We run robot arms on assembly and maintenance benches, and their two-jaw grippers can't use the hand tools and odd-shaped parts found there. We want a right-handed five-finger robot hand, which we'll operate and repair ourselves.

1. Four fingers and an opposed thumb, with six separately controlled movements: each finger closes, and the thumb bends and swings.
2. With the hand closed round an oval handle of about 30 x 23 mm, such as a small hammer's, it carries 5 kg. The thumb's pad alone holds 0.4 kg.
3. Any digit goes from open to closed, unloaded, in 1.5 s or less.
4. If power is cut, the grip holds. On power-up the hand knows its positions without a reference run. It senses the gripping force of every digit.
5. The palm is at most 105 mm wide. From the wrist's forearm face to the longest fingertip is at most 280 mm.
6. Mass is at most 740 g, including the forearm stub below.
7. Our arm clamps a round tube of 42.4 mm outside diameter. Supply a stub with at least 80 mm free for the clamp. The hand must come off the stub at our usual 38 mm register with four radial M3 screws at 90°.
8. Supply is 24 V, at most 48 W, with RS485, all through one four-pin A-coded M8 connector inside the stub. No cable may show outside.
9. Work is indoors and dry, in air up to 45 °C, without washdown.
10. Our technicians must be able to change one finger with its drive, using hand tools and leaving the other digits in place.
11. We need 1,000 hands a year. This is a mid-priced product: cost counts, but so do life and repair.

**Design reasoning**

**What a held hammer asks of a finger**

Five kilograms is 49 N, or 12.3 N for each of four fingers. A finger that wraps a 30 x 23 mm handle needs more than one knuckle, so I give it three segments: 32.5 mm, 23.5 mm and a tip of 36 to 54 mm. The thumb also has three. With its swing, that makes sixteen joints for six controlled movements, so ten joints must follow the others.

I could pull the fingers with tendons from motors in the forearm. But the arm's clamp takes the stub, and tendons stretch. I choose rigid links, with the drives in the palm. In each finger a crossed link from the knuckle bracket bends the middle joint, and a second one from the first segment bends the tip. While the knuckle turns 85°, the middle joint turns about 79° and the end joint about 68°.

In the closed hand, at 60° on the knuckle, the handle pushes on the tip pad 20 mm beyond the end joint. The levers about the three joints are about 16, 33 and 20 mm. Weighted by how fast each joint follows, they add up to 65 mm, so the drive must give 12.3 N x 65 mm = 0.80 N m at the knuckle.

**Four drives across one palm**

A micro linear servo with a self-locking screw suits this: it holds without current and needs no brake. I buy a folded unit, 12 mm wide, rated at 105 N, holding 150 N and running free at 13 mm/s, with an absolute position sensor. The fingers and the thumb's bend get the version with a force sensor.

Stroke decides the torque. A 10 mm stroke over 85° (1.48 rad) allows a mean lever of 6.7 mm, and 105 N x 6.7 mm = 0.71 N m is too little. With 16 mm of stroke I can use a crank of 11.5 mm, which takes 15.5 mm. The mean torque is then 1.10 N m, and at 60° it is 105 N x 10.2 mm = 1.07 N m. Closing takes 15.5 / 13 = 1.2 s.

An in-line servo, with its motor behind the screw, would run into the heel. The ring finger's tail pin is only about 16 mm from the case of the servo that swings the thumb. In the folded unit the motor lies over the screw and stands up through a bay in the frame. Each servo is pinned at its tail and rocks as the crank turns.

**The frame carries, the shells only cover**

The frame is a 5 mm plate of 6061, solid from the wrist to the thumb and ribbed between the servos. At the outer row of wrist screws the payload bends it with 49 N x 95 mm = 4.7 N m. About 31 mm of width is left beside the holes, which gives 36 MPa. I estimate 100 MPa locally at the edge of the wrist's ledge and 0.5 mm of sag, both still to be tested. A load-bearing plastic shell would save the plate, but the same section in PC-ABS would sag some thirty times as far.

Knuckle brackets and servo tail posts sit in shallow pockets under the frame, with 0.06 mm of play a side. The brackets' screws have more than that in their holes, so there the keys take the thrust first.

**Joints 14 mm wide**

The finger skeletons are 7075, up to 14 mm wide inside 18 mm covers. They turn on hardened 3 mm dowels in flanged bronze bushes, because even a 6 mm ball bearing would leave only 0.4 mm of wall in cheeks rounded to 6.8 mm. The links are hardened spring-steel strip on 2.5 mm dowels. At stall I estimate 260 N in a finger's first link. Its eye bears on 2.3 x 2.5 mm, so 45 MPa.

A small extension spring across each end joint holds that joint's pins on the side that a grip loads, so the tip doesn't rattle. Metal shoulders stop all three joints of an open finger when the knuckle is just past -10°, so a backward push goes into metal and not into the links.

**The thumb**

The thumb hangs on a yoke that swings 80° about an axis along the hand, in two flanged ball bearings. A servo across the heel turns it. The bend servo lies in the thumb's own housing, because the palm is full. It uses 10.4 mm of stroke over 35°, which gives 1.79 N m at the mean lever. The pad's 0.4 kg asks at most 3.9 N x 202 mm = 0.79 N m, with the following joints counted.

The swing is tighter. The same load pushed sideways on the open thumb asks 3.9 N x 132 mm = 0.52 N m. The servo gives 0.72 N m at the mean lever, but only about 0.59 at the worse end of the swing. With the thumb's own weight added, it holds there on its screw but can hardly lift.

**Making a thousand**

Covers and shells are moulded in PC-ABS with walls of 1.3 and 1.7 mm. All four fingers share their first and second segments, so one tool makes 4,000 first covers a year; only the tips and the little finger's middle pad differ. Moulding asks for draft on the flanks and 3° at the openings where the mould halves shut.

The skeletons are milled from both flanks, which suits their cross holes, and their slots are sawn. Casting tools would save little, since every pin seat needs reaming anyway. Links are laser-cut, then reamed. The shaped pads are pressed from NBR and the flat ones are die-cut. The handle touches rubber only.

**One plug, short leads**

The M8 socket sits in the wrist adapter, inside the stub. The main board in the heel makes 8 V for the servos: six at 0.8 A draw 38 W at stall, which leaves 9.6 W of the 48 W supply for the converter's loss and the logic. Each servo has its own plugged lead. Only the thumb's bend lead has to flex far. It runs past the swing axis in a 40 mm braided loop, between a clip and a tie that are never more than 35 mm apart. A thermal pad carries the converter's heat to the frame.

**Built and repaired by the finger**

Each finger is pinned together on the bench from the tip inward, with its bracket, servo and tail post. It is then lifted under the frame and held by three screws. The thumb follows on its shaft, then the wrist, board, leads, shells and stub. To change a finger, the technician opens the digits, takes out four shell screws, lifts off both shells, pulls one plug and undoes the three screws. The new finger's travel and force are then calibrated.

**Against the list**

1. Six movements: met.
2. 5 kg on a handle: met by calculation, 1.07 N m against 0.80, if all four fingers share the load equally. To be tested. It holds for the closed hand only: on straight fingers the same load asks about 1.6 N m, more than the servos give. 0.4 kg on the thumb: met by calculation for holding, since even at its worse end the swing's screw holds 150 N x 5.65 mm = 0.85 N m, against 0.52 and the thumb's own weight.
3. Closing in 1.5 s: met, at 1.2 s for a finger, 0.8 s for the thumb's bend and 0.7 s for its swing.
4. Holding without power, absolute position and force sensing: met. The swing alone has no force sensor; the thumb's force is read in its bend servo.
5. Size: met, with a palm of 91.5 mm (limit 105) and a reach of 253.5 mm (limit 280).
6. Mass: missed. I estimate about 805 g with the stub, 65 g over. The six servos alone weigh 210 g. The wrist is trimmed where it carries little: the ring is 50 mm across, which just covers the screw heads, the adapter is bored out to 28 mm inside its spigot, and the stub is hardly longer than asked. A 58 mm ring, a plain 23 mm bore and 13 mm more stub would add 28, 8 and 11 g. Before release another 65 g must come out, so the stub's wall, the adapter and the finger skeletons must all get lighter; what each can spare, the wall under the arm's clamp included, has to be worked out.
7. Stub and register: met, with 81 mm free at 42.4 mm, where 80 is asked.
8. Connector and RS485: met, with 24 V, ground and the bus pair on the four pins. 48 W: not shown until the converter's loss is worked out. The peak power is to be measured. Hidden cables: missed at one place, since the thumb's braided loop can be seen in the open recess at the thumb's base. Before release a thin rubber gaiter, which unhooks for a finger change, must close that recess. Its drag falls on a swing with little torque to spare and is to be tested, as is whether it folds clear of the yoke through all 80°. The model doesn't yet have this gaiter or the lighter parts that point 6 asks for.
9. 45 °C: to be tested with all servos stalled. The joints are unsealed, which suits dry work only.
10. Finger change: met for a finger that opens, with seven screws and one plug. One that a dead servo leaves closed can bar the palm shell, and a way to free it by hand has to be worked out.
11. Volume: the processes suit 1,000 a year. Cost: not costed; servos and milled parts must be quoted before release. Life: not shown; a finger and its servo must be cycled under load, and a wear limit set for the bushes and link eyes.

Three more weak spots stay open. There is no overload clutch, so a knock on a part-bent digit goes into its servo; the push rods need a joint that gives way first. From about 46 N on the open index fingertip, I expect the frame to yield locally at a shell screw's hole, so the plate must be thickened there or the hole moved. A long open finger gives only about 6 N at its tip at stall, against 9 N closed; both are estimates to be tested, and the buyer has yet to say whether 6 N is enough.

design.py (build123d, millimetres) builds the pieces and their assembly, and ends with product, the parts list, where each made piece names the folder of its shop programs. Its other words: bodies: what moves as one, the first standing still; joins: how the copies of a body hold; joints: a tree, each at 0 in the pose drawn; loops: pins that close a linkage; springs: their two ends; order: each copy with the way it comes from, and how far; show: about six seconds of the product at work; stands: false if it is held, hung or bolted down; mounted: what a wall, door or bench holds; prop: only held or worked on; part_of: the larger machine; yearly: how many are made in a year; spec: the ratings, loads, sizes and flows of such a product; drives: what moves each axis; tools: tool points with their payload; harnesses: wires and cables with their ends, holds and runs, cut to length; tolerances: datums, sizes and fits that matter, by piece. Part 1 of 3:

FILE: design.py
"""Right five-finger linkage hand, six drives and sixteen joints, holding a hammer."""

import cmath
import math
from bisect import bisect
from collections import defaultdict, namedtuple
from functools import cache
from itertools import accumulate

from build123d import *


# The hand's frame: X from the ring's forearm face to the fingers, Y toward the little finger, Z out of the palm.
# A segment's frame: x from its pivot to the next, y along the pivot, z toward its gripping side.
LEAN, WRIST_HEIGHT = 36, 180.7

# Fits and standard parts
PIVOT_D, PIN_D = 3, 2.5  # ISO 8734 dowels, hardened and ground to h6, 0 to 0.006 under size
HOOK_PIN_D, HOOK_PIN_WALL, HOOK_PIN_SLOT = 2, 0.4, 0.2  # ISO 8752 slotted spring pins, 2.3 to 2.4 when free, drawn closed in their seats
BUSH_SEAT, BUSH_PRESS, BUSH_PLAY = 4.5, 0.025, 0.045  # pressing closes the bore by 0.01 and leaves 0.035 of play
PRESS, RUN, SLIP, LEAD_IN, EYE_LEAD_IN = 0.02, 0.03, 0.015, 0.3, 0.1
SEAT_PLAY = 0.12  # of a milled key in its pocket: less than its screws have, so the key bears first
PIVOT_SEAT, PIN_SEAT = PIVOT_D - PRESS, PIN_D - PRESS
BUSH_D, BUSH_BORE, PIN_EYE = BUSH_SEAT + BUSH_PRESS, PIVOT_D + BUSH_PLAY, PIN_D + RUN
BEARING_D, BEARING_W, BEARING_FLANGE_D, BEARING_FLANGE_T = 10, 4, 11.5, 1  # F623
BEARING_SEAT = BEARING_D - 0.005
DRAFT = math.tan(math.radians(1))
SHUT_OFF = math.tan(math.radians(3))  # the edges of a cover's openings, where the halves of its mould meet
M2_CLEAR, M25_CLEAR, M3_CLEAR, TAPPING_CLEAR, TAPPING_PILOT, TAPPING_HEAD = 2.2, 2.7, 3.4, 2.4, 1.75, 4.6
SUNK_HEAD = 2.24  # ISO 10642, in diameters
CORNER_R = 1.6  # of milled pockets

# Wrist
RING_D, RING_L, STEP_D, STEP_L, RING_EDGE = 50, 16, 47, 3, 0.8
RING_SCREW_X, RING_HOLE_D = 6.5, 6.5
RING_RECESS_D, RING_RECESS_X = 46, (1.5, 9.3)  # lightens the ring between the two lands that guide the tube
TUBE_SPOT_D, TUBE_SPOT_R = 6, 20.7  # the screws' heads pass the ring and draw the tube's wall onto the register
KEY_ANGLE, KEY_X, KEY_W, KEY_R = 110, 10.5, 2.6, 22.7  # a dowel in the register clocks ring and tube
RING_SCREWS = (0, 90, 180, 270)
TUBE_D, TUBE_L = 42, 95
PIPE_D, PIPE_BORE = 42.4, 37.2  # DN 32 pipe, turned only at its end
TUBE_SEAT, WRIST_PLAY, RING_PRESS, WRIST_LEAD_IN = 13, 0.06, 0.04, 0.5
REGISTER_D, ADAPTER_BORE, ADAPTER_ROOM_D, ADAPTER_FLOOR = 38, 23, 28, 4  # the wider room lightens the spigot and leaves its screws 5 of thread
NECK_X = RING_L + STEP_L
COLLAR_D, COLLAR_FLAT, COLLAR_END, LEDGE_END = 42, 10, 21, 34
LEDGE_D, LEDGE_THREAD = 40, 7.5
LEDGE_SCREWS = [(x, y) for x in (24.5, 31) for y in (-14.5, 14.5)]
SOCKET_D, SOCKET_PITCH, SOCKET_Z, SOCKET_BACK = 8, 0.5, 6, 12  # M8 A-coded socket to IEC 61076-2-104

# Palm: x, thumb side, little-finger side, back, front, fullness of front and back, height of the parting
PALM_END, PALM_EDGE, PALM_WALL = 135, 4, 1.7
PALM = [
    (NECK_X - 0.5, -23.5, 23.5, -23.5, 23.5, (2, 2), 0),
    (23, -25.5, 24, -23.5, 23.5, (2, 2), 0),
    (27, -30.5, 25, -23, 23.5, (2, 2.2), 0),
    (31, -35.5, 27.5, -23, 23, (2.1, 2.5), 0),
    (36, -39, 32, -22.5, 22, (2.4, 3), 0),
    (42, -41.5, 36.5, -22, 20, (2.8, 3.6), 0),
    (50, -43, 40.5, -22, 18, (3.4, 4.3), 0),
    (60, -43.5, 43, -22, 17, (3.8, 4.8), 0),
    (75, -43.5, 44.5, -22, 16, (4, 5), 0),
    (100, -44, 45.5, -22.5, 16, (4.2, 5.6), 0),
    (120, -45, 46.5, -22.5, 16, (4.5, 6), 0),
    (PALM_END, -45, 46.5, -22.5, 16, (4.5, 6), 0),
]
HEEL_HOLLOW = (38.5, 0, 5.5, 16, -2.2)  # x, y, half length, half width, height
PALM_RIDGE = (85, 38, 45, 8, 2)
WELL_X, WELL_Y, WELL_R, WELL_LIP, WELL_LIP_Z = (45.3, 77), -15.5, 5, 1.6, 9
WELL_FLOOR = (62.5, -24, 10.5)  # x, y and z of the corner of the floor, which covers the swing bearing
WELL_BLEND = (4, -1.6)  # width and height of the roll into the recess
PAD_SUNK, PAD_T = 0.5, 1.2
PAD = [(97.5, -29), (91, -25), (88.5, -18.5), (86, -11), (78.5, -5), (70, -2.5), (62.5, -1), (57.5, 2.5), (54, 10.5), (54, 18.5), (58.5, 25.5), (68, 30), (80.5, 31.5), (93.5, 31),
       (105, 29.5), (114, 28), (123, 27), (128.5, 22), (129.8, 11), (129.8, -2), (129.8, -15), (128.5, -26), (122, -30.5), (114, -31), (106, -30.5)]  # the edge under the handle
SHELL_SCREWS = [(38, -11.5), (41, 27), (126, -23.5), (126, 22.5)]
FRONT_BOSS_D, BACK_BOSS_D, BOSS_SEAT, BOSS_FLOOR = 4.8, 6.8, 0.5, 1.5
KNUCKLE_WINDOW = 16.5

# Palm frame and board
FRAME_T, FRAME_END, FRAME_EDGE, SEAT_DEPTH = 5, 132, -15.4, 1
SERVO_BAYS = [(88.5, 122.5, -50, -25.5), (87.5, 121.5, -20.5, -4), (87.5, 121.5, 1, 18), (84.5, 119, 23, 50)]  # the finger servos' motors stand through the frame
FRAME_WINDOWS = [(15, 29, -7, 5), (60, 70, 3, 16)]
FRAME_RIBS, RIB_W, RIB_END = [(80, -23), (63, -1.5), (63, 20.5)], 3.2, 121.5  # start and y, under the bars between the bays
WING_X, TIE_BAR, TIE_HOLE, TIE_SLOT_Y = 71.5, 3, 3.6, (-25, -18.5)  # the thumb's lead is tied here, so that its loop flexes clear of the plug
BOARD_X, BOARD_Y, BOARD_Z, BOARD_T = (32, 70), (-13.5, 36), 7, 1.2
BOARD_NOTCHES = (41.5, -8), (44.5, 23.8)  # round the shell's two bosses
BOARD_SCREWS = [(39.5, 21), (58.5, -10), (48, 31.5)]
BOARD_SOCKETS = {"thumb": -8, "index": 11, "middle": 1.5, "wrist": 11.5, "ring": 30, "swing": -2, "little": 20.5}
REAR_SOCKETS = ("wrist", "swing")
GAP_PAD, GAP_PAD_AT = (15, 20, 2.5), (52.5, 7)  # squeezed between board and frame, under the converter and its diodes

# Linear servos, measured from the tail pin
STROKE, FINGER_STROKE = 10, 16
FOLDED = (105, 150, 13)  # rated N, stall and holding N, free mm/s
FOLDED_W, FOLDED_H, FOLDED_BODY, FINGER_BODY, ROD_OUT = 24.8, 12, (5.5, 30), (12, 42.5), 1.8
EYE_R, EYE_W, EYE_GAP, ROD_D, STUD_L = 2.7, 4, 4.2, 4, 4
OUTLET_Z, THUMB_OUTLET_Z, LEAD_CLIP_Z = 16, 6.5, 16
LEAD_CLIP, LEAD_CLIP_BORE, LEAD_CLIP_WALL = (4, 8), 2.3, 0.6  # length and width of its foot
ROD_END_L, ROD_END_THREAD, ROD_END_BLADE, CLEVIS_L, BARREL_L, BARREL_D = 14, 5, 6.5, 23, 5, 5
POST_L, POST_W, POST_END, POST_FLOOR, TAIL_Z = 10, 8, -3, EYE_R + 0.5, -8.4

# Fingers: knuckle x and y, splay, bend in the grip, tip
FINGERS = {"index": (144.5, -35.5, -2.5, 54, "Medium"), "middle": (143.5, -12.5, 0, 60, "Long"), "ring": (143.5, 11.5, 2, 60, "Medium"), "little": (140.5, 35.5, 5, 60, "Short")}
KNUCKLE_Z, FINGER_RANGE = -1.5, (-10, 75)  # what the linkage allows; an empty finger stops on the palm at 68 to 74, by its force sensor
KNUCKLE_STOP, KNUCKLE_SHOULDER = -10.3, 4.6  # here each of the three joints meets a shoulder, which takes a backward push off the links
PAYLOAD, PINCH_LOAD, GRIP_X = 5, 0.4, 20  # kg on the four tip pads of the closed hand, where a handle bears, and on the thumb's
FIRST_L, SECOND_L = 32.5, 23.5
CRANK = (11.5, -125)  # radius and angle of a pin about its pivot
FIRST_ANCHOR, SECOND_HORN, FIRST_LINK_L = (4.8, 112), (5.1, -148), 31.4
SECOND_ANCHOR, TIP_HORN, TIP_LINK_L = (4.8, 108), (5.5, -140), 22.4
# The links are of hardened and tempered strip (C75S, 45 HRC); their eyes and the bushes run in MoS2 grease.
LINK_T, LINK_W, LINK_EYE, SLOT_W = 2.5, 3, 2.2, 2.8
TIP_LINK_T, TIP_LINK_W, TIP_LINK_Y, GUIDE_W = 1.5, 2.4, -0.5, 1.8  # a narrower slot in the middle segment keeps this link off the spring's hook
TIP_LINK_KNEE = (7.3, 1.6, 3.2)  # from the horn pin, off the line of the eyes, and width, where the link passes the spring
# A spring across each end joint keeps that joint's pins on the flank that a grip loads. It has 2.2 N wound in, and pulls with
# 3 N open and 8.2 N closed, where its hooks bear 1140 MPa, under half the strength of the wire
SPRING_WIRE, SPRING_D, COIL_START, HOOK_WRAP = 0.55, 4.5, 3.1, 205
FINGER_SPRING, THUMB_SPRING = (17, 22, 0.89), (10, 19.2, 1.51)  # coils, free length inside the hooks, N/mm
SPRINGS = {"Index spring": FINGER_SPRING, "Finger spring": FINGER_SPRING, "Thumb spring": THUMB_SPRING}
HOOK_PIN, THUMB_HOOK_PIN, HOOK_PIN_R, SPRING_Y, SPRING_ROOM = (-1.2, -5.9), (0.8, -4), 1.8, 0.85, 4.8
LUG_HALF, FORK_HALF, CORE_HALF, SIDE_PLAY = 3.95, 4.5, 7, 0.05
LUG_R, HORN_R, CHEEK_R = 3, 2.3, 3.4
SHOULDER, SHOULDER_TOP, TIP_STOP_L = 3.6, -3.2, 2.5  # the stop faces of the middle and end joints
CORE_BACK, CORE_FRONT = -5, 7.5
FOOT_X, FOOT_T, FOOT_KEY, FOOT_SCREW_Y = -17.5, 3, 5.4, 4.4
BRACKET_WEB = [(-60, -9), (-11.5, -9), (-5, 1), (-5, 9), (-60, 9)]  # what the fork leaves
FINGER_ARCH = (9, -10, 7.5, 8)  # half width, back, radius of the back's corners, rim
COVER_WALL, COVER_EDGE, WINDOW_HALF, WINDOW_BACK, SECOND_NOSE = 1.3, 0.6, 5, -7.6, 5
FIRST_SCREWS, SECOND_SCREWS, SCREW_SUNK = [(11, -2), (24, 4.5)], [(7.8, -2.8), (13, 1)], 0.4
GRIP_PAD, GRIP_PAD_R, GRIP_PAD_X = (9, 12, 3), 2, {"first": 18, "second": 13.7, "thumb": 14}
CROOK_PAD, CROOK_PAD_R = (9, 12, 5.5), 2  # reaches the handle in the three long fingers
TIP_BASE, TANG_HALF, TANG_SCREW, PAD_LIP = 5.3, 2, 12, 1.5
TANGS = {"Long tip core": 44, "Medium tip core": 34, "Tip core": 23}
Tip = namedtuple("Tip", "length white slant seam half back front dome core")  # white: where the cover ends at its seam; half, back and front: at the root and at the tip
TIPS = {
    "Long": Tip(54, 48.5, 0.35, 1, (8.8, 7.4), (-10.5, -8), (7.5, 7), 5, "Long tip core"),
    "Medium": Tip(44.5, 38.5, 0.4, 1, (8.8, 8.2), (-10.5, -8.5), (7.5, 7), 5.5, "Medium tip core"),
    "Short": Tip(36, 27, 0.4, 1, (8.8, 9), (-10.5, -9), (7.5, 7), 7, "Tip core"),
    "Thumb": Tip(36, 32, 0.1, -1.5, (13, 11.5), (-12.5, -10), (6, 5), 12, "Tip core"),
}

# Thumb
THUMB_X, SWING_Y, YOKE_H, YOKE_HALF, YOKE_EAR_HALF = 52, -23, 22.5, 5.6, 4
SWING, SWING_RANGE, SWING_CRANK = 12, (0, 80), (7.5, 48)
SWING_STOP = (5.68, -3.05)  # y and z from the axis: the frame's nose stops the yoke's flank and its crank just past either end
THUMB_BEND, THUMB_RANGE, THUMB_STOP = -42, (-66, -31), -66.4
THUMB_L, THUMB_SECOND_L = 78, 23.5
THUMB_TAIL = (10, -120)
THUMB_ANCHOR, THUMB_HORN, THUMB_LINK_L = (7.6, 30), (6, -122), 77.6
THUMB_TIP_ANCHOR, THUMB_TIP_LINK_L = (5, 112), 21
THUMB_LINK_T, THUMB_LINK_BELLY, THUMB_LUG_HALF, RAIL_IN, EAR_HALF, CLEVIS_HALF, CLEVIS_T = 1.5, 4.6, 6.15, 7.85, 10, 9.8, 3
RAIL_PAD_X, RAIL_OUT, RAIL_HOLE, CARRIER_WEB_X = (21, 47), 11.75, 2.3, (49, 70)
THUMB_ARCH, THUMB_SECOND_ARCH = (13.3, -17, 10.5, 6), (13, -12.5, 11, 3.5)
COVER_ROLL = [(0, 0), (0.6, 0.12), (1.1, 0.48), (1.4, 1)]
HOUSING_X, HOUSING_SLANT, HOUSING_EDGE = (7, 78.3), 0.17, 1.5
TAIL_NOTCH_R, TAIL_NOTCH_Z = 5, -9.7  # the servo's tail leaves the housing here
HOUSING_SCREWS, LID_X, LID_T = [(x, y) for x in (24.5, 43.5) for y in (-9.8, 9.8)], (19, 73), 3
HOOD_X, HOOD_HALF, HOOD_TOP, HOOD_R, HOOD_RISE = (19.5, 50), 7.8, 13, 4.4, 2  # over the servo's motor
THUMB_SCREWS, THUMB_THREAD = [(9.5, -2), (17, 0.2)], 4
THUMB_CORE_HALF, THUMB_FRONT, CARRIER_WEB, CARRIER_TOOTH = 11, 5, 2, -8
HUB_X, HUB_R, SWING_LUG_HALF, SWING_GAP = (-3, 9), 4, 6.2, 0.5
SHAFT_TAIL, CLIP_D, CLIP_T, CLIP_GROOVE = 2, 2.3, 0.6, 0.7  # DIN 6799
WAIST_D, WAIST_W, SET_SCREW_L, SET_SCREW_ANGLE = 2.7, 2, 3, 19  # the shaft slides through the yoke, and a set screw locks it

# Hammer: along the handle, half width, half thickness; along the head, its two edges, half thickness, fullness
HAMMER_X, HAMMER_Z = 126.3, 27.7
HANDLE = [(-122, 13.5, 9), (-75, 14.5, 10), (-30, 15, 11.3), (45, 15.5, 11.3), (113, 16.5, 11.3)]
HAMMER_HEAD = [(-55, -97, -92, 11, 5), (-42, -109, -98, 11, 5), (-28, -123, -106, 11, 5), (-17, -133, -114, 11, 5), (-5, -139, -118, 11, 5), (8, -140, -120, 11, 5), (26, -137, -120, 9, 4),
               (48, -131, -116, 8, 2.5), (57, -130, -112, 9, 2), (64, -137, -105, 14, 2), (68, -141, -101, 17, 2), (70, -139, -103, 15, 2)]


# ---------------------------------------------------------------- linkage arithmetic
def polar(radius, angle):
    return cmath.rect(radius, math.radians(angle))


def spot(pin, along=0):
    """x and z of a pin given by radius and angle about a pivot at x = along."""
    return along + polar(*pin).real, polar(*pin).imag


def follow(length, anchor, horn, link, bend):
    """The bend of the next joint, when a crossed link runs from the anchor before a segment to the horn after it."""
    reach = polar(*anchor) * polar(1, -bend) - length
    angle = cmath.phase(reach) + math.acos((abs(reach) ** 2 + horn[0] ** 2 - link**2) / (2 * abs(reach) * horn[0]))
    return (math.degrees(angle) - horn[1] + 180) % 360 - 180


def joint(frame, x, z=0, bend=0):
    return frame * Pos(x, 0, z) * Rot(0, -bend, 0)


def aimed(frame, target):
    """The frame, turned about its y until its x points at the target's origin."""
    to = (frame.inverse() * target).position
    return joint(frame, 0, 0, math.degrees(math.atan2(to.Z, to.X)))


def knuckle(name):
    x, y, splay = FINGERS[name][:3]
    return Pos(x, y, KNUCKLE_Z) * Rot(0, 0, splay)


def tail_behind(pins, nose, stroke):
    """How far behind a pivot a servo's tail pin lies, for its stroke to be centred on the crank pin's two end places."""
    return nose + ROD_OUT + stroke / 2 + ROD_END_L - sum(pins) / 2


def finger_tail(name):
    ends = [polar(CRANK[0], CRANK[1] + bend).real for bend in FINGER_RANGE]
    return joint(knuckle(name), -tail_behind(ends, FINGER_BODY[1], FINGER_STROKE), TAIL_Z - KNUCKLE_Z)


SWING_X = THUMB_X + sum(HUB_X) / 2
SWING_TAIL = Pos(SWING_X, SWING_Y + tail_behind([polar(SWING_CRANK[0], SWING_CRANK[1] + swing).real for swing in SWING_RANGE], FOLDED_BODY[1], STROKE), TAIL_Z) * Rot(0, 0, -90)
SWING_PIN = spot(SWING_CRANK)
SWING_LUGS = (THUMB_X + HUB_X[0] - SWING_GAP - BEARING_W, THUMB_X + HUB_X[1] + SWING_GAP)
LUG_SPAN = SWING_LUGS[1] + BEARING_W - SWING_LUGS[0]
SHAFT_GRIP = LUG_SPAN + 2 * BEARING_FLANGE_T
SET_SCREW_WAY = Vector(0, *spot((1, SET_SCREW_ANGLE)))
MIDDLE_STOP = follow(FIRST_L, FIRST_ANCHOR, SECOND_HORN, FIRST_LINK_L, KNUCKLE_STOP)
END_STOP = follow(SECOND_L, SECOND_ANCHOR, TIP_HORN, TIP_LINK_L, MIDDLE_STOP)
THUMB_MIDDLE_STOP = follow(THUMB_L, THUMB_ANCHOR, THUMB_HORN, THUMB_LINK_L, THUMB_STOP)
THUMB_END_STOP = follow(THUMB_SECOND_L, THUMB_TIP_ANCHOR, TIP_HORN, THUMB_TIP_LINK_L, THUMB_MIDDLE_STOP)
FOOT_Z, POST_TOP = -KNUCKLE_Z, SEAT_DEPTH - TAIL_Z
TAILS = [*map(finger_tail, FINGERS), SWING_TAIL]


# ---------------------------------------------------------------- sketches and features
def belt(circles):
    """The face inside a belt laid anticlockwise round corners (u, v) and circles (u, v, r); a negative r is a hollow."""
    circles = [(complex(*c[:2]), c[2] if len(c) > 2 else 0) for c in circles]
    runs = []
    for (a, ra), (b, rb) in zip(circles, circles[1:] + circles[:1]):
        out = cmath.rect(1, cmath.phase(b - a) - math.acos((ra - rb) / abs(b - a)))
        runs.append((a + ra * out, b + rb * out))
    edges = []
    for (a, b), (c, _) in zip(runs, runs[1:] + runs[:1]):
        a, b, c = (Vector(p.real, p.imag) for p in (a, b, c))
        edges.append(Edge.make_line(a, b))
        if (c - b).length > 1e-6:
            edges.append(Edge.make_tangent_arc(b, b - a, c))
    return Face(Wire(edges))


def oblong(u0, u1, v0, v1, r=0):
    return [(u0 + r, v0 + r, r), (u1 - r, v0 + r, r), (u1 - r, v1 - r, r), (u0 + r, v1 - r, r)]


def across(circles, half, mode=Mode.ADD):
    """Extrudes an outline in x and z to both sides."""
    return extrude(Plane.XZ * Pos(0, 0, -half) * belt(circles), 2 * half, dir=(0, -1, 0), mode=mode)


def upward(circles, z0, z1, mode=Mode.ADD):
    """Extrudes an outline in x and y."""
    return extrude(Pos(0, 0, z0) * belt(circles), z1 - z0, dir=(0, 0, 1), mode=mode)


def lengthwise(circles, x0, x1, mode=Mode.ADD):
    """Extrudes an outline in y and z."""
    return extrude(Plane.YZ.offset(x0) * belt(circles), x1 - x0, dir=(1, 0, 0), mode=mode)


def turned(profile, origin=(0, 0, 0), way=(0, 0, 1), mode=Mode.ADD):
    """Revolves a profile (diameter, distance along the way) about an axis."""
    plane = Plane(origin, z_dir=way)
    face = Face(Wire.make_polygon([plane.from_local_coords((d / 2, 0, h)) for d, h in profile]))
    return revolve(face, Axis(origin, way), mode=mode)


def bore(origin, way, d, start, end, lead=LEAD_IN):
    """A through hole with a lead-in at both mouths."""
    turned([(0, start), (d + 2 * lead, start), (d, start + lead), (d, end - lead), (d + 2 * lead, end), (0, end)], origin, way, Mode.SUBTRACT)


def cross_bore(at, d, half, lead=LEAD_IN):
    bore((at[0], 0, at[1]), (0, 1, 0), d, -half, half, lead)


def hole(origin, way, d, depth):
    turned([(0, 0), (d, 0), (d, depth), (0, depth)], origin, way, Mode.SUBTRACT)


def blind_thread(origin, way, d, depth):
    """A tapped hole, with the end of its tap drill beyond the thread."""
    core = d - {2: 0.4, 3: 0.5}[d]
    turned([(0, 0), (d, 0), (d, depth), (core, depth), (core, depth + 2 - 0.3 * core), (0, depth + 2)], origin, way, Mode.SUBTRACT)


def taper(origin, way, d, length, draft, mode):
    """A drafted boss or core pin, which grows along the way if the draft is positive."""
    turned([(0, 0), (d, 0), (d + 2 * draft * length, length), (0, length)], origin, way, mode)


# ---------------------------------------------------------------- sculpted bodies
def section(x, y0, y1, z0, z1, n, mid, slope, side, warp, count):
    """The outline across X at x: y0 to y1 wide at height mid, z0 to z1 high, n full; both halves lean in by the draft."""
    y, half, edges = (y0 + y1) / 2, (y1 - y0) / 2, []
    for high, power in zip((z1 - mid, z0 - mid), n):
        if side * high < 0:
            continue
        lean = min(slope * abs(high), 0.6 * half)
        turns = [k * math.pi / 400 for k in range(401)]
        rise = [math.sin(t) ** (2 / power) if 0 < k < 400 else 0 for k, t in enumerate(turns)]
        fine = [Vector(x, y + (half - lean * r) * math.copysign(abs(math.cos(t)) ** (2 / power), math.cos(t)), mid + high * r) for t, r in zip(turns, rise)]
        run = [0, *accumulate((b - a).length for a, b in zip(fine, fine[1:]))]
        spots = [(bisect(run, s := run[-1] * k / count) - 1, s) for k in range(1, count)]
        points = [fine[0], *(fine[i] + (fine[i + 1] - fine[i]) * ((s - run[i]) / (run[i + 1] - run[i])) for i, s in spots), fine[-1]]
        ways = [(warp(p + Vector(0, -lean, way * high) * 0.001) - warp(p)).normalized() * (run[-1] / count) for p, way in ((fine[0], 1), (fine[-1], -1))]
        edges.append(Edge.make_spline([warp(p) for p in points], ways, parameters=list(range(count + 1)), scale=False))
    return Wire([edges[0], Edge.make_line(edges[0] @ 1, edges[0] @ 0)] if side else edges)


def rounded(row, depth, how):
    """Rows that close the far end over depth: a "dome", or "flat" with an edge of that radius."""
    x, y0, y1, z0, z1, n, mid = row
    y, rows = (y0 + y1) / 2, []
    for f in (1, 0.99, 0.97, 0.93, 0.87, 0.8, 0.7, 0.6, 0.5, 0.4, 0.3, 0.2, 0.12):
        k, edge = (f, 0) if how == "dome" else (1, depth * (1 - f))
        rows.append((x - depth * (1 - math.sqrt(1 - f * f)), y + (y0 - y) * k + edge, y + (y1 - y) * k - edge, mid + (z0 - mid) * k + edge, mid + (z1 - mid) * k - edge, n, mid))
    return rows


def even(rows, count):
    """Rows at even steps, on curves that pass through the given ones and never overshoot them."""
    flat = [(*r[:5], *r[5], r[6]) for r in rows]
    steps = [math.hypot(b[0] - a[0], max(abs(v - u) for u, v in zip(a[1:5], b[1:5]))) for a, b in zip(flat, flat[1:])]
    rates = [[(v - u) / h for u, v in zip(a, b)] for a, b, h in zip(flat, flat[1:], steps)]
    slopes = [rates[0], *([2 * p * q / (p + q) if p * q > 0 else 0 for p, q in zip(a, b)] for a, b in zip(rates, rates[1:])), rates[-1]]
    out = []
    for i in range(count):
        s, k = i * sum(steps) / (count - 1), 0
        while k < len(steps) - 1 and s > steps[k]:
            s, k = s - steps[k], k + 1
        t, h = s / steps[k], steps[k]
        r = [(1 + 2 * t) * (1 - t) ** 2 * a + t * (1 - t) ** 2 * h * p + t * t * (3 - 2 * t) * b + t * t * (t - 1) * h * q for a, b, p, q in zip(flat[k], flat[k + 1], slopes[k], slopes[k + 1])]
        out.append((*r[:5], (r[5], r[6]), r[7]))
    return out


def steepness(rows, k, i):
    a, b = rows[max(k - 1, 0)], rows[min(k + 1, len(rows) - 1)]
    return math.hypot(1, (b[i] - a[i]) / (b[0] - a[0]))


def body(rows, wall=0, end=None, side=0, warp=lambda p: p, sections=24, points=12):
    """A smooth solid along X through rows. With a wall: the room inside, open at the start. side: 1 or -1 for one half."""
    if wall:
        rows = [(r[0] - (k == 0) - wall * (k == len(rows) - 1), *(r[i] + wall * steepness(rows, k, i) * (1 if i % 2 else -1) for i in range(1, 5)), *r[5:]) for k, r in enumerate(rows)]
    if end:
        rows = rows[:-1] + rounded(rows[-1], end[0] - wall, end[1])
    rows = [(*r[:6], r[6] - side * bool(wall)) for r in even(rows, sections)]
    steep = [min(max(steepness(rows, k, 1), steepness(rows, k, 2)), 4) for k in range(len(rows))]
    return Solid.make_loft([section(*r, 1.5 * DRAFT * s, side, warp, points) for r, s in zip(rows, steep)])


# ---------------------------------------------------------------- wrist
def radial(angle):
    return Vector(0, math.sin(math.radians(angle)), math.cos(math.radians(angle)))


TUBE_SLOT = oblong(KEY_X - KEY_W / 2 - 0.3, TUBE_SEAT + 3, -KEY_W / 2, KEY_W / 2, 1)


def keyway(outline):
    extrude(Rot(-KEY_ANGLE, 0, 0) * belt(outline), KEY_R, dir=radial(KEY_ANGLE), mode=Mode.SUBTRACT)


def make_wrist_ring():
    e, c = RING_EDGE, WRIST_LEAD_IN
    with BuildPart() as ring:
        turned([(TUBE_D + 2 * c, 0), (RING_D - 2 * e, 0), (RING_D, e), (RING_D, RING_L - e), (RING_D - 2 * e, RING_L), (STEP_D, RING_L), (STEP_D, NECK_X - LEAD_IN), (STEP_D - 2 * LEAD_IN, NECK_X),
                (REGISTER_D + 2 * c, NECK_X), (REGISTER_D, NECK_X - c), (REGISTER_D, TUBE_SEAT), (TUBE_D, TUBE_SEAT), (TUBE_D, c)], way=(1, 0, 0))
        hole((RING_RECESS_X[0], 0, 0), (1, 0, 0), RING_RECESS_D, RING_RECESS_X[1] - RING_RECESS_X[0])
        for angle in RING_SCREWS:
            hole((RING_SCREW_X, 0, 0), radial(angle), RING_HOLE_D, RING_D)
        keyway(oblong(-1, NECK_X + 1, -KEY_W / 2, KEY_W / 2))
    return ring.part


def make_forearm_tube():
    outer, start, c = TUBE_D - WRIST_PLAY, TUBE_SEAT - TUBE_L, WRIST_LEAD_IN
    with BuildPart() as tube:
        turned([(PIPE_BORE, start + c), (PIPE_BORE + 2 * c, start), (PIPE_D - 2 * c, start), (PIPE_D, start + c), (PIPE_D, -1), (outer, 0), (outer, TUBE_SEAT - c),
                (outer - 2 * c, TUBE_SEAT), (REGISTER_D + 2 * c, TUBE_SEAT), (REGISTER_D, TUBE_SEAT - c), (REGISTER_D, -1), (PIPE_BORE, -2)], way=(1, 0, 0))
        for angle in RING_SCREWS:
            hole((RING_SCREW_X, 0, 0), radial(angle), M3_CLEAR, TUBE_D)
            hole(Vector(RING_SCREW_X, 0, 0) + radial(angle) * TUBE_SPOT_R, radial(angle), TUBE_SPOT_D, 1)
        keyway(TUBE_SLOT)
    return tube.part


def make_wrist_adapter():
    spigot, seat, c = REGISTER_D - WRIST_PLAY, REGISTER_D + RING_PRESS, RING_EDGE
    with BuildPart() as adapter:
        turned([(0, 0), (spigot - 2 * c, 0), (spigot, c), (spigot, TUBE_SEAT), (seat, TUBE_SEAT + LEAD_IN), (seat, NECK_X), (COLLAR_D, NECK_X), (COLLAR_D, COLLAR_END),
                (LEDGE_D, COLLAR_END), (LEDGE_D, LEDGE_END), (ADAPTER_BORE, LEDGE_END), (ADAPTER_BORE, NECK_X), (ADAPTER_ROOM_D, NECK_X), (ADAPTER_ROOM_D, ADAPTER_FLOOR), (0, ADAPTER_FLOOR)], way=(1, 0, 0))
        across(oblong(COLLAR_END, LEDGE_END + 1, 0, COLLAR_D), COLLAR_D, Mode.SUBTRACT)
        across(oblong(NECK_X - 1, COLLAR_END, COLLAR_FLAT, COLLAR_D), COLLAR_D, Mode.SUBTRACT)
        for x, y in LEDGE_SCREWS:
            blind_thread((x, y, 0), (0, 0, -1), 3, LEDGE_THREAD)
        for angle in RING_SCREWS:
            hole((RING_SCREW_X, 0, 0), radial(angle), 3, REGISTER_D)
        hole((0, 0, SOCKET_Z), (1, 0, 0), SOCKET_D, ADAPTER_FLOOR)
        bore((KEY_X, 0, 0), radial(KEY_ANGLE), PIN_SEAT, 0, spigot / 2)
    return adapter.part


# ---------------------------------------------------------------- palm
@cache
def palm_body(side, wall=0):
    """One half of the palm, with the oval dish at its heel, the ridge along its edge, the roll round the thumb's recess and draft on its two ends."""
    def warp(p):
        relief = sum(h * math.exp(-math.hypot((p.X - x) / a, (p.Y - y) / b) ** n) for (x, y, a, b, h), n in ((HEEL_HOLLOW, 3), (PALM_RIDGE, 2)))
        from_well = math.hypot(max(WELL_X[0] + WELL_R - p.X, p.X - WELL_X[1] + WELL_R, 0), max(p.Y - WELL_Y + WELL_R, 0)) - WELL_R
        relief += WELL_BLEND[1] * math.exp(-((max(from_well + 1, 0) / WELL_BLEND[0]) ** 2))
        return Vector(p.X, p.Y, p.Z + relief * min(max(p.Z, 0) / 16, 1.2) ** 2)

    neck, end, high = NECK_X + 0.1 - 0.9 * wall, PALM_END - 0.15 - wall, 26 * side
    with BuildPart() as half:
        add(body(PALM, wall, (PALM_EDGE, "flat"), side, warp, 44, 28 if side > 0 else 20))
        across([(neck, -2 * side), (end, -2 * side), (end - 36 * DRAFT, high), (neck + 18 * DRAFT, high)][::side], 60, Mode.INTERSECT)
    return half.part


def pad_prism():
    return Solid.extrude(Face(Wire([Edge.make_spline([Vector(x, y, 5) for x, y in PAD], periodic=True)])), (0, 0, 20))


def well(grow, z0, draft):
    """The thumb's recess, open toward the edge of the palm."""
    return Solid.make_loft([(Pos(0, 0, z) * belt(oblong(WELL_X[0] - g, WELL_X[1] + g, -60 - g, WELL_Y + g, WELL_R + g))).outer_wire() for z in (z0, 30) for g in [grow + draft * (z - WELL_LIP_Z)]])


@cache
def palm_skin(side):
    with BuildPart() as skin:
        add(palm_body(side))
        if side > 0:
            add(pad_prism() - Pos(0, 0, -PAD_SUNK) * palm_body(side), mode=Mode.SUBTRACT)
            x, y, z = WELL_FLOOR
            floor = Solid.extrude_taper(Pos(0, 0, -2) * belt(oblong(x - 0.6, x + 30, y - 0.6, y + 30, 2.5)), (0, 0, z + 2), 3)
            add(well(0, -1, 3 * DRAFT) - floor, mode=Mode.SUBTRACT)
        else:
            for x, y in SHELL_SCREWS:
                taper((x, y, -BOSS_FLOOR), (0, 0, -1), TAPPING_HEAD, 25, 0.6 * DRAFT, Mode.SUBTRACT)
    return skin.part


@cache
def palm_hollow(side):
    with BuildPart() as hollow:
        add(palm_body(side, PALM_WALL))
        for x, y in SHELL_SCREWS:
            if side > 0:
                taper((x, y, FRAME_T - BOSS_SEAT), (0, 0, 1), FRONT_BOSS_D, 22, 0.6 * DRAFT, Mode.SUBTRACT)
                taper((x, y, 3), (0, 0, 1), TAPPING_PILOT + 0.1, 10.5, -0.6 * DRAFT, Mode.ADD)
            else:
                taper((x, y, BOSS_SEAT), (0, 0, -1), BACK_BOSS_D, 25, 0.6 * DRAFT, Mode.SUBTRACT)
                taper((x, y, -2), (0, 0, 1), TAPPING_CLEAR, 2.8, DRAFT, Mode.ADD)
        if side > 0:
            add(well(WELL_LIP, WELL_LIP_Z, 3 * DRAFT), mode=Mode.SUBTRACT)
        else:
            relief = belt([(WELL_X[0], 0.5), (WELL_X[0] + 3.5, -5, 3), (WELL_X[1] - 12, -5, 3), (WELL_X[1] - 2, 0.5)])
            extrude(Plane.XZ.offset(36) * relief, 12, dir=(0, -1, 0))
            flank = [(CORE_HALF + 0.4 + 7.5 * SHUT_OFF, -0.5), (CORE_HALF + 0.4, 7), (LUG_HALF + 1.2, 9), (LUG_HALF - 0.4, KNUCKLE_WINDOW - 1, 1)]
            window = belt([*flank, *((-y, *rest) for y, *rest in reversed(flank))])
            for name, (x, *_) in FINGERS.items():
                extrude(knuckle(name) * Pos(PALM_END - x, 0, -KNUCKLE_Z) * Rot(180, 0, 0) * (Plane.YZ * window), 4.5, both=True)
    return hollow.part


def shell(skin, hollow, screws=(), flank=0):
    """A moulded cover: its skin less its hollow, countersunk in both flanks."""
    with BuildPart() as cover:
        add(skin)
        add(hollow, mode=Mode.SUBTRACT)
        for x, z in screws:
            for way in (-1, 1):
                add(flank_pin(x, z, flank, way), mode=Mode.SUBTRACT)
    return cover.part


def flank_pin(x, z, flank, way):
    """The room of an M2 countersunk screw in a cover's flank."""
    top, head = flank - SCREW_SUNK, 2 * SUNK_HEAD
    with BuildPart() as pin:
        turned([(0, flank - 2.5), (M2_CLEAR, flank - 2.5), (M2_CLEAR, top - (head - M2_CLEAR) / 2), (head, top), (head + 0.2, top + 3), (0, top + 3)], (x, 0, z), (0, way, 0))
    return pin.part


def make_palm_shell():
    return shell(palm_skin(1), palm_hollow(1))


def make_back_shell():
    return shell(palm_skin(-1), palm_hollow(-1))


def make_palm_pad():
    with BuildPart() as pad:
        add(pad_prism())
        add(Pos(0, 0, PAD_T - PAD_SUNK) * palm_body(1), mode=Mode.INTERSECT)
        add(Pos(0, 0, -PAD_SUNK) * palm_body(1), mode=Mode.SUBTRACT)
    return pad.part


# ---------------------------------------------------------------- covers of fingers and thumb
def arch(sizes, wall=0):
    """A cover's section: drafted flanks and a round back; with a wall, the room inside it."""
    half, back, r, rim = sizes
    y = half - r - DRAFT * (rim - back - r)
    return [(half - wall, rim + bool(wall)), (wall - half, rim + bool(wall)), (-y, back + r, r - wall), (y, back + r, r - wall)]


def notch(half, back, lean=SHUT_OFF):
    """The section of a drafted opening that runs out at a cover's rim."""
    mouth = half + lean * (12 - back)
    return [(mouth, 12), (-mouth, 12), (-half, back), (half, back)]


def screw_ribs(screws, half):
    """Ribs inside both flanks, which bear on the core under each screw."""
    with BuildPart() as ribs:
        for x, z in screws:
            across([(x, z, 2.7), (x - 3.1, -14), (x + 3.1, -14)], 15)
        lengthwise([(half + 0.2, 12), (-half - 0.2, 12), (0.08 - half, -15), (half - 0.08, -15)], -10, 60, Mode.SUBTRACT)
    return ribs.part


def first_skin():
    with BuildPart() as skin:
        lengthwise(arch(FINGER_ARCH), 0, FIRST_L + 8)
        across([(1, 9), (2, -11), (FIRST_L - 1.6, -11), (FIRST_L + 7, 9)], 15, Mode.INTERSECT)
    return skin.part


def first_hollow():
    with BuildPart() as hollow:
        lengthwise(arch(FINGER_ARCH, COVER_WALL), -1, FIRST_L + 9)
        add(screw_ribs(FIRST_SCREWS, CORE_HALF), mode=Mode.SUBTRACT)
        across([(-2, 10), (-2, -12), (3.8, -12), (4.5, -4), (15, 10)], 15)
        across([(FIRST_L + 3.6, -12), (FIRST_L + 10, -12), (FIRST_L + 10, 10), (FIRST_L - 1, 10), (FIRST_L - 2.7, 0.5, -6)], 15)
    return hollow.part


def make_first_cover():
    return shell(first_skin(), first_hollow(), FIRST_SCREWS, FINGER_ARCH[0])


def second_skin():
    end = SECOND_L + SECOND_NOSE
    with BuildPart() as skin:
        lengthwise(arch(FINGER_ARCH), 0, end + 1)
        across([(1, 9), (2, -11), (end - 0.2, -11), (end + 0.16, 9)], 15, Mode.INTERSECT)
        fillet([e for e in skin.faces().sort_by(Axis.X)[-1].edges() if e.center().Z < 7], COVER_EDGE)
    return skin.part


def second_hollow():
    end = SECOND_L + SECOND_NOSE
    with BuildPart() as hollow:
        lengthwise(arch(FINGER_ARCH, COVER_WALL), -1, end)
        across([(-2, 10), (-2, -11), (end - COVER_WALL - 0.2, -11), (end - COVER_WALL + 0.18, 10)], 15, Mode.INTERSECT)
        add(screw_ribs(SECOND_SCREWS, CORE_HALF), mode=Mode.SUBTRACT)
        lengthwise(notch(WINDOW_HALF - 0.3, WINDOW_BACK), end - 3, end + 1)
        across([(-2, 10), (-2, -12), (4.3 - 9.3 * SHUT_OFF, -12), (4.3, -2.7), (8.6, 2), (8.6 + 8 * SHUT_OFF, 10)], 15)
        across([(end + 2, -1.5), (end + 2, 10), (SECOND_L - 2.5, 10)], 15)
    return hollow.part


def make_second_cover():
    return shell(second_skin(), second_hollow(), SECOND_SCREWS, FINGER_ARCH[0])


def make_grip_pad():
    with BuildPart() as pad:
        with BuildSketch():
            RectangleRounded(*GRIP_PAD[:2], GRIP_PAD_R)
        extrude(amount=GRIP_PAD[2])
    return pad.part


def make_crook_pad():
    (length, width, height), r = CROOK_PAD, CROOK_PAD_R
    with BuildPart() as pad:
        across([(-length / 2, 0), (length / 2, 0), (length / 2 - r - 0.1, height - r, r), (-0.6, height - r, r)], width / 2)
        fillet([e for e in pad.edges() if abs(e.center().Y) > 1 and e.center().Z > 0.1], 1)
    return pad.part


def tang_screws(core):
    return TANG_SCREW, TANGS[core] - 5


@cache
def tip_body(kind, wall=0, side=0):
    tip, rows = TIPS[kind], []
    for x, share in ((3, 0), (tip.length / 3, 0.15), (tip.length, 1)):
        half, back, front = (a + (b - a) * share for a, b in (tip.half, tip.back, tip.front))
        rows.append((x, -half, half, back, front, (2.2, 2.6), tip.seam + 0.3))
    return body(rows, wall, (tip.dome, "dome"), side)


def pad_zone(kind):
    """Where a tip is black: its gripping side and its cap."""
    tip = TIPS[kind]
    return [(tip.white, tip.seam), (tip.white + 14 * tip.slant, tip.seam - 14), (tip.length + 9, tip.seam - 14), (tip.length + 9, 12)]


@cache
def tip_skin(kind):
    with BuildPart() as skin:
        add(tip_body(kind, side=-1))
        across([(TIP_BASE, TIPS[kind].seam), (TIP_BASE + 0.28, -15), (60, -15), (60, TIPS[kind].seam)], 15, Mode.INTERSECT)
        fillet(skin.faces().sort_by(Axis.X)[0].edges().sort_by(Axis.Z)[0], COVER_EDGE)
    return skin.part


@cache
def tip_hollow(kind):
    wall = TIP_BASE + COVER_WALL
    with BuildPart() as hollow:
        add(tip_body(kind, COVER_WALL, -1))
        across([(0, 5), (0, -15), (wall + 0.3, -15), (wall - 0.05, 5)], 15, Mode.SUBTRACT)
        lengthwise(notch(LUG_HALF + 0.25, -6.2), 2, wall + 1)
        for x in tang_screws(TIPS[kind].core):
            taper((x, 0, -TANG_HALF), (0, 0, -1), 4.4, 10, DRAFT, Mode.SUBTRACT)
            taper((x, 0, -1), (0, 0, -1), TAPPING_PILOT + 0.08, 7.1, -0.6 * DRAFT, Mode.ADD)
        across([(2, -5), (9.5, 4), (2, 4)], 15)
        across([*pad_zone(kind)[1:], (TIPS[kind].white - 4 * TIPS[kind].slant, TIPS[kind].seam + 4)], 15)
    return hollow.part


def make_tip_cover(kind):
    return shell(tip_skin(kind), tip_hollow(kind))


def pad_pocket(kind):
    """The pocket that keys a pad on the tang and its screw heads."""
    core = TIPS[kind].core
    with BuildPart() as pocket:
        upward(oblong(0, TANGS[core] + 0.1, -LUG_HALF - 0.05, LUG_HALF + 0.05), -TANG_HALF - PAD_LIP, TANG_HALF)
        for x in tang_screws(core):
            taper((x, 0, 0), (0, 0, 1), TAPPING_HEAD, TANG_HALF + 2, -DRAFT, Mode.ADD)
    return pocket.part


def make_tip_pad(kind):
    """Bonded along the tang and all round the cover's rim, inside which its lip sits."""
    tip = TIPS[kind]
    with BuildPart() as lip:
        add(tip_body(kind, COVER_WALL + 0.05, -1))
        across([(10, tip.seam - PAD_LIP), (tip.length, tip.seam - PAD_LIP), (tip.length, tip.seam + 0.4), (10, tip.seam + 0.4)], 15, Mode.INTERSECT)
    with BuildPart() as pad:
        add(tip_body(kind))
        across([(8.3, tip.seam), *pad_zone(kind), (8.8, 12)], 15, Mode.INTERSECT)
        add(lip.part)
        add(pad_pocket(kind), mode=Mode.SUBTRACT)
    return pad.part


def housing_outline(wall=0):
    (start, end), rim = HOUSING_X, THUMB_ARCH[3]
    return [(start + wall, rim + 2), (start + wall + 0.5, rim - 24), (end - wall - 24 * HOUSING_SLANT, rim - 24), (end - wall + 2 * HOUSING_SLANT, rim + 2)]


def housing_skin():
    with BuildPart() as skin:
        lengthwise(arch(THUMB_ARCH), 0, THUMB_L + 5)
        across(housing_outline(), 15, Mode.INTERSECT)
        ends = skin.faces().sort_by(Axis.X)
        fillet([e for end in (ends[0], ends[-1]) for e in end.edges() if e.center().Z < THUMB_ARCH[3] - 1], HOUSING_EDGE)
    return skin.part


def housing_hollow():
    start, end = HOUSING_X
    with BuildPart() as hollow:
        lengthwise(arch(THUMB_ARCH, COVER_WALL), 0, THUMB_L + 5)
        across([(start - 2, 8), (start - 2, -3.8), (start + COVER_WALL + 0.45, -3.8), *housing_outline(COVER_WALL + 0.2)[1:]], 15, Mode.INTERSECT)
        for x, y in HOUSING_SCREWS:
            taper((x, y, -CHEEK_R), (0, 0, -1), 5.2, 14, DRAFT, Mode.SUBTRACT)
            taper((x, y, -3), (0, 0, -1), TAPPING_PILOT + 0.08, 7, -0.6 * DRAFT, Mode.ADD)
        lengthwise([*notch(TAIL_NOTCH_R, TAIL_NOTCH_Z)[:2], (0, TAIL_NOTCH_Z, TAIL_NOTCH_R)], start - 2, start + 3)
        lengthwise(notch(EAR_HALF + 0.2, -8.7, DRAFT), end - 6, end + 2)
        across([(start - 2, -7), (start + 5.5, 8), (start - 2, 8)], 15)
    return hollow.part


def make_thumb_housing():
    return shell(housing_skin(), housing_hollow())


def hood(wall=0):
    """The lid's hood, open toward the palm; with a wall, the room under it."""
    (start, end), rim, y, z = HOOD_X, THUMB_ARCH[3], HOOD_HALF - HOOD_R, HOOD_TOP - HOOD_R
    start, end, foot = start - 3 * wall, end - wall, rim - wall
    vault = belt([(wall - HOOD_HALF - 0.2, 0), (HOOD_HALF + 0.2 - wall, 0), (y, z, HOOD_R - wall), (-y, z, HOOD_R - wall)])
    with BuildPart() as cap:
        extrude(joint(Pos(), HOOD_X[0], 0, HOOD_RISE) * (Plane.YZ * vault), end, both=True)
        across([(start, foot), (end + 0.3, foot), (end, rim + 10), (start + 0.3, rim + 10)], 15, Mode.INTERSECT)
    return cap.part


def lid_skin():
    half, rim = THUMB_ARCH[0], THUMB_ARCH[3]
    with BuildPart() as skin:
        extrude(Pos(0, 0, rim) * belt(oblong(*LID_X, -half, half, 2.5)), LID_T, taper=3)
        fillet(skin.faces().sort_by(Axis.Z)[-1].edges(), 1.2)
        add(hood())
        for x, y in HOUSING_SCREWS:
            taper((x, y, rim + 1.1), (0, 0, 1), TAPPING_HEAD, HOOD_TOP - rim, DRAFT, Mode.SUBTRACT)
    return skin.part


def lid_hollow():
    rim = THUMB_ARCH[3]
    with BuildPart() as hollow:
        extrude(Pos(0, 0, rim - 0.5) * belt(oblong(LID_X[0] - 3, LID_X[1] - 1.5, -EAR_HALF, EAR_HALF, 1.5)), 2, taper=3)
        for x, y in HOUSING_SCREWS:
            taper((x, y, rim - 1), (0, 0, 1), 6.6, LID_T, 3 * DRAFT, Mode.SUBTRACT)
            taper((x, y, rim + 2), (0, 0, -1), TAPPING_CLEAR, 2.5, DRAFT, Mode.ADD)
        add(hood(COVER_WALL))
        upward(oblong(*RAIL_PAD_X, -RAIL_IN, RAIL_IN), rim - 0.5, rim + 0.35)
    return hollow.part


def make_thumb_lid():
    return shell(lid_skin(), lid_hollow())

def thumb_second_ends(inset=0):
    """x and z of the corners between the cover's two slanted ends."""
    return [(8.5 + inset, 8), (0.5 + inset, -15), (THUMB_SECOND_L + 2.4 - inset, -15), (THUMB_SECOND_L - 2 - inset, 8)]


def thumb_second_skin():
    """Its back rolls over into both ends."""
    rim = THUMB_SECOND_ARCH[3]
    with BuildPart() as skin:
        lengthwise(arch(THUMB_SECOND_ARCH), -4, THUMB_SECOND_L + 7)
        across(thumb_second_ends(2 * COVER_EDGE), 15, Mode.INTERSECT)
        ends = skin.faces().sort_by(Axis.X)
        for face, out in ((ends[0], -1), (ends[-1], 1)):
            roll = [Pos(out * x, 0, z) * face for x, z in COVER_ROLL]
            loft(roll)
            extrude(roll[-1], 12, dir=(out, 0, 0))
        across([(-3, rim), (-2, -14), (THUMB_SECOND_L + 5, -14), (THUMB_SECOND_L + 6, rim)], 15, Mode.INTERSECT)
    return skin.part


def thumb_second_hollow():
    end, corners = THUMB_SECOND_L, thumb_second_ends()
    with BuildPart() as hollow:
        lengthwise(arch(THUMB_SECOND_ARCH, COVER_WALL), -5, end + 8)
        add(screw_ribs(THUMB_SCREWS, THUMB_CORE_HALF), mode=Mode.SUBTRACT)
        across([(-6, 8), (-6, -15), *corners[1::-1]], 15)
        across([(end + 9, -15), (end + 9, 8), *corners[:1:-1]], 15)
    return hollow.part


def make_thumb_second_cover():
    return shell(thumb_second_skin(), thumb_second_hollow(), THUMB_SCREWS, THUMB_SECOND_ARCH[0])


# ---------------------------------------------------------------- finger skeleton
def web(length, tail):
    """What the link's slot leaves between a core's two sides: its gripping face."""
    return [(8.3, 50), (8.3, 4.4), (length, tail), (length + 50, tail), (length + 50, 50)]


def fork_floor(length, tip_stop=None):
    """What a fork leaves of its core. At an end joint, the flat of the tip's lug meets its floor at the angle tip_stop."""
    floor = [(length - 11.5, -14)]
    if tip_stop is not None:
        normal = polar(1, TIP_HORN[1] + tip_stop - math.degrees(math.acos((LUG_R - HORN_R) / TIP_HORN[0])))
        heel = length + polar(TIP_HORN[0], TIP_HORN[1] + tip_stop) + HORN_R * normal
        floor = [(p.real, p.imag) for p in (heel + 15j * normal, heel - 1j * TIP_STOP_L * normal)]
    return [(-20, floor[0][1]), *floor, (length - 4.3, 10), (-20, 10)]


def shoulder_stop(pivot, shoulder, heights, angle):
    """Where the shoulder of a segment lies at that angle: x and z of its edges in the piece that stops it."""
    return [(pivot + p.real, p.imag) for p in (complex(shoulder, z) * polar(1, angle) for z in heights)]


FIRST_FORK, SECOND_FORK, THUMB_FORK = fork_floor(FIRST_L), fork_floor(SECOND_L, END_STOP), fork_floor(THUMB_SECOND_L, THUMB_END_STOP)
FIRST_WEB, SECOND_WEB = web(FIRST_L, 1), web(SECOND_L, 0.5)
TIP_WEB = [(-7.5, -45), (60, -45), (60, 45), (12.5, 45)]
THUMB_WEB = [(-60, -21), (60, -23), (0, 0, 2.5)]
SECOND_STEP, SECOND_POCKET, THUMB_POCKET = (oblong(*ends, SPRING_Y - SPRING_ROOM / 2, SPRING_Y + SPRING_ROOM / 2, CORNER_R) for ends in ((0.7, 8), (3, 20), (-1.1, 14.8)))
SECOND_STEP_Z, SECOND_POCKET_Z, THUMB_POCKET_Z = -2.7, -1.7, -6.8  # the finger's pocket starts shallow, to leave a wall round the pivot's seat
SECOND_GUIDE, THUMB_GUIDE = oblong(8.3, 70, -1, 50), [(x - 0.5, z + 0.6) for x, z in THUMB_FORK]  # what the wide slot leaves beside the tip link
FOOT_OUTLINE = oblong(FOOT_X - FOOT_KEY / 2, FOOT_X + FOOT_KEY / 2, -CORE_HALF + 0.2, CORE_HALF - 0.2, 2)
POST_OUTLINE = oblong(-POST_L / 2, POST_L / 2, -POST_W / 2, POST_W / 2, 2)


def fork(length, kept):
    """The fork at a core's far end, with the seats of its two bushes."""
    across([*kept[-2:0:-1], (length + 9, kept[0][1]), (length + 9, kept[-1][1])], FORK_HALF, Mode.SUBTRACT)
    cross_bore((length, 0), BUSH_SEAT, CORE_HALF)


def link_slot(kept, width=SLOT_W, y=0):
    extrude(Plane.XZ.offset(-y) * (belt(oblong(-12, 45, -12, 12)) - belt(kept)), width / 2, both=True, mode=Mode.SUBTRACT)


def make_first_core():
    anchor, stop = spot(SECOND_ANCHOR, FIRST_L), shoulder_stop(FIRST_L, SHOULDER, (CORE_BACK, SHOULDER_TOP), MIDDLE_STOP)
    with BuildPart() as core:
        across([(KNUCKLE_SHOULDER, CORE_BACK), *stop, (FIRST_L, 0, CHEEK_R), (anchor[0], CORE_FRONT - 2.5, 2.5), (13, CORE_FRONT), (KNUCKLE_SHOULDER, -2)], CORE_HALF)
        across([(0, 0, LUG_R), (*spot(CRANK), HORN_R), (KNUCKLE_SHOULDER, CORE_BACK), (12, 0), (8, 2), (3.9, 2.95, -1.7)], LUG_HALF)
        link_slot(FIRST_WEB)
        fork(FIRST_L, FIRST_FORK)
        cross_bore((0, 0), PIVOT_SEAT, LUG_HALF)
        cross_bore(spot(CRANK), PIN_SEAT, LUG_HALF)
        cross_bore(anchor, PIN_SEAT, CORE_HALF)
        for screw in FIRST_SCREWS:
            cross_bore(screw, 2, CORE_HALF, 0.1)
    return core.part


def make_second_core():
    with BuildPart() as core:
        across([(SHOULDER, CORE_BACK), (SECOND_L, CORE_BACK + 3.2, 3.2), (SECOND_L, 0, CHEEK_R), (SECOND_L - 3, CORE_FRONT - 2.5, 2.5), (8.6, CORE_FRONT), (8.6, 2), (SHOULDER, SHOULDER_TOP)], CORE_HALF)
        across([(0, 0, LUG_R), (*spot(SECOND_HORN), HORN_R), (*HOOK_PIN, HOOK_PIN_R), (8, CORE_BACK), (12, 0), (8, 1), (4.25, 2.4, -1.7)], LUG_HALF)
        link_slot(SECOND_GUIDE)
        link_slot(SECOND_WEB, GUIDE_W, TIP_LINK_Y)
        fork(SECOND_L, SECOND_FORK)
        cross_bore((0, 0), PIVOT_SEAT, LUG_HALF)
        cross_bore(spot(SECOND_HORN), PIN_SEAT, LUG_HALF)
        cross_bore(HOOK_PIN, HOOK_PIN_D, LUG_HALF)
        upward(SECOND_STEP, -9, SECOND_STEP_Z, Mode.SUBTRACT)
        upward(SECOND_POCKET, -9, SECOND_POCKET_Z, Mode.SUBTRACT)
        for screw in SECOND_SCREWS:
            cross_bore(screw, 2, CORE_HALF, 0.1)
    return core.part


def make_tip_core(name):
    horn, end = spot(TIP_HORN), TANGS[name]
    back = horn[1] - HORN_R
    with BuildPart() as core:
        across([(0, 0, LUG_R), (*horn, HORN_R), (7.6, back), (9.4, -TANG_HALF - 1.8, -1.8), (end, -TANG_HALF), (end, TANG_HALF), (7, TANG_HALF + 4, -4)], LUG_HALF)
        link_slot(TIP_WEB)
        cross_bore((0, 0), PIVOT_SEAT, LUG_HALF)
        cross_bore(horn, PIN_SEAT, LUG_HALF)
        for x in tang_screws(name):
            hole((x, 0, -TANG_HALF), (0, 0, 1), TAPPING_CLEAR, 2 * TANG_HALF)
    return core.part


def make_knuckle_bracket():
    """Screwed under the frame; the key on its foot locates it and takes the servo's thrust."""
    heel, sole, anchor = FOOT_X - FOOT_KEY / 2 - 1.5, FOOT_Z - FOOT_T, spot(FIRST_ANCHOR)
    stop = shoulder_stop(0, KNUCKLE_SHOULDER, (-4.3, -1.9), KNUCKLE_STOP)
    with BuildPart() as bracket:
        across([(heel, FOOT_Z), (heel, sole), (FOOT_X + 3.5, sole - 3, -3), (-4, stop[0][1]), *stop, (0, 0, CHEEK_R), (*anchor, 2.5), (-6.1, FOOT_Z + 1.7, -1.7)], CORE_HALF)
        upward(FOOT_OUTLINE, FOOT_Z, FOOT_Z + SEAT_DEPTH - 0.1)
        across([*BRACKET_WEB[3:0:-1], (9, -9), (9, 9)], FORK_HALF, Mode.SUBTRACT)
        cross_bore((0, 0), BUSH_SEAT, CORE_HALF)
        cross_bore(anchor, PIN_SEAT, CORE_HALF)
        for side in (-1, 1):
            hole((FOOT_X, side * FOOT_SCREW_Y, sole), (0, 0, 1), M25_CLEAR, FOOT_T + SEAT_DEPTH)
    return bracket.part


BUSHES = {"Bush": (LUG_HALF, FORK_HALF, CORE_HALF, 5.6), "Long bush": (THUMB_LUG_HALF, RAIL_IN, EAR_HALF, 5.1)}  # half widths of the lug, inside and outside the fork; flange


def bush_profile(name):
    """The outside, from the nose to the thrust face; 0 is the shoulder that it is pressed home to."""
    lug, inside, outside, flange = BUSHES[name]
    nose, face = outside - inside, lug + SIDE_PLAY - inside
    return [(BUSH_D - 2 * LEAD_IN, nose), (BUSH_D, nose - LEAD_IN), (BUSH_D, 0), (flange, 0), (flange, face + 0.2), (flange - 2 * LEAD_IN, face)]


def bush_bore(name):
    """The inside, from the lead-in at the nose to the thrust face."""
    (_, nose), *_, (_, face) = bush_profile(name)
    return [(BUSH_BORE + 2 * EYE_LEAD_IN, nose), (BUSH_BORE, nose - LEAD_IN), (BUSH_BORE, face)]


def make_bush(name):
    with BuildPart() as bush:
        turned([*bush_profile(name), *reversed(bush_bore(name))])
    return bush.part


def make_link(length, thickness, width, knee=None):
    """A flat link with two reamed eyes, which widens toward its knee."""
    back, off, knee_width = knee or (length / 2, 0, width)
    with BuildPart() as link:
        with BuildSketch() as outline:
            for x in (0, length):
                add(belt([(x, 0, width / 2), (length - back, off, knee_width / 2)]))
            with Locations((0, 0), (length, 0)):
                Circle(LINK_EYE)
            necks = [v for v in outline.vertices() if abs(v.Y) > 0.1 and min(abs(v.X), abs(v.X - length)) < LINK_EYE]
            fillet(necks, 1.5)
        extrude(amount=thickness / 2, both=True)
        for x in (0, length):
            bore((x, 0, 0), (0, 0, 1), PIN_EYE, -thickness / 2, thickness / 2, EYE_LEAD_IN)
    return link.part


def make_first_link():
    return make_link(FIRST_LINK_L, LINK_T, LINK_W)


def make_tip_link():
    return make_link(TIP_LINK_L, TIP_LINK_T, TIP_LINK_W, TIP_LINK_KNEE)
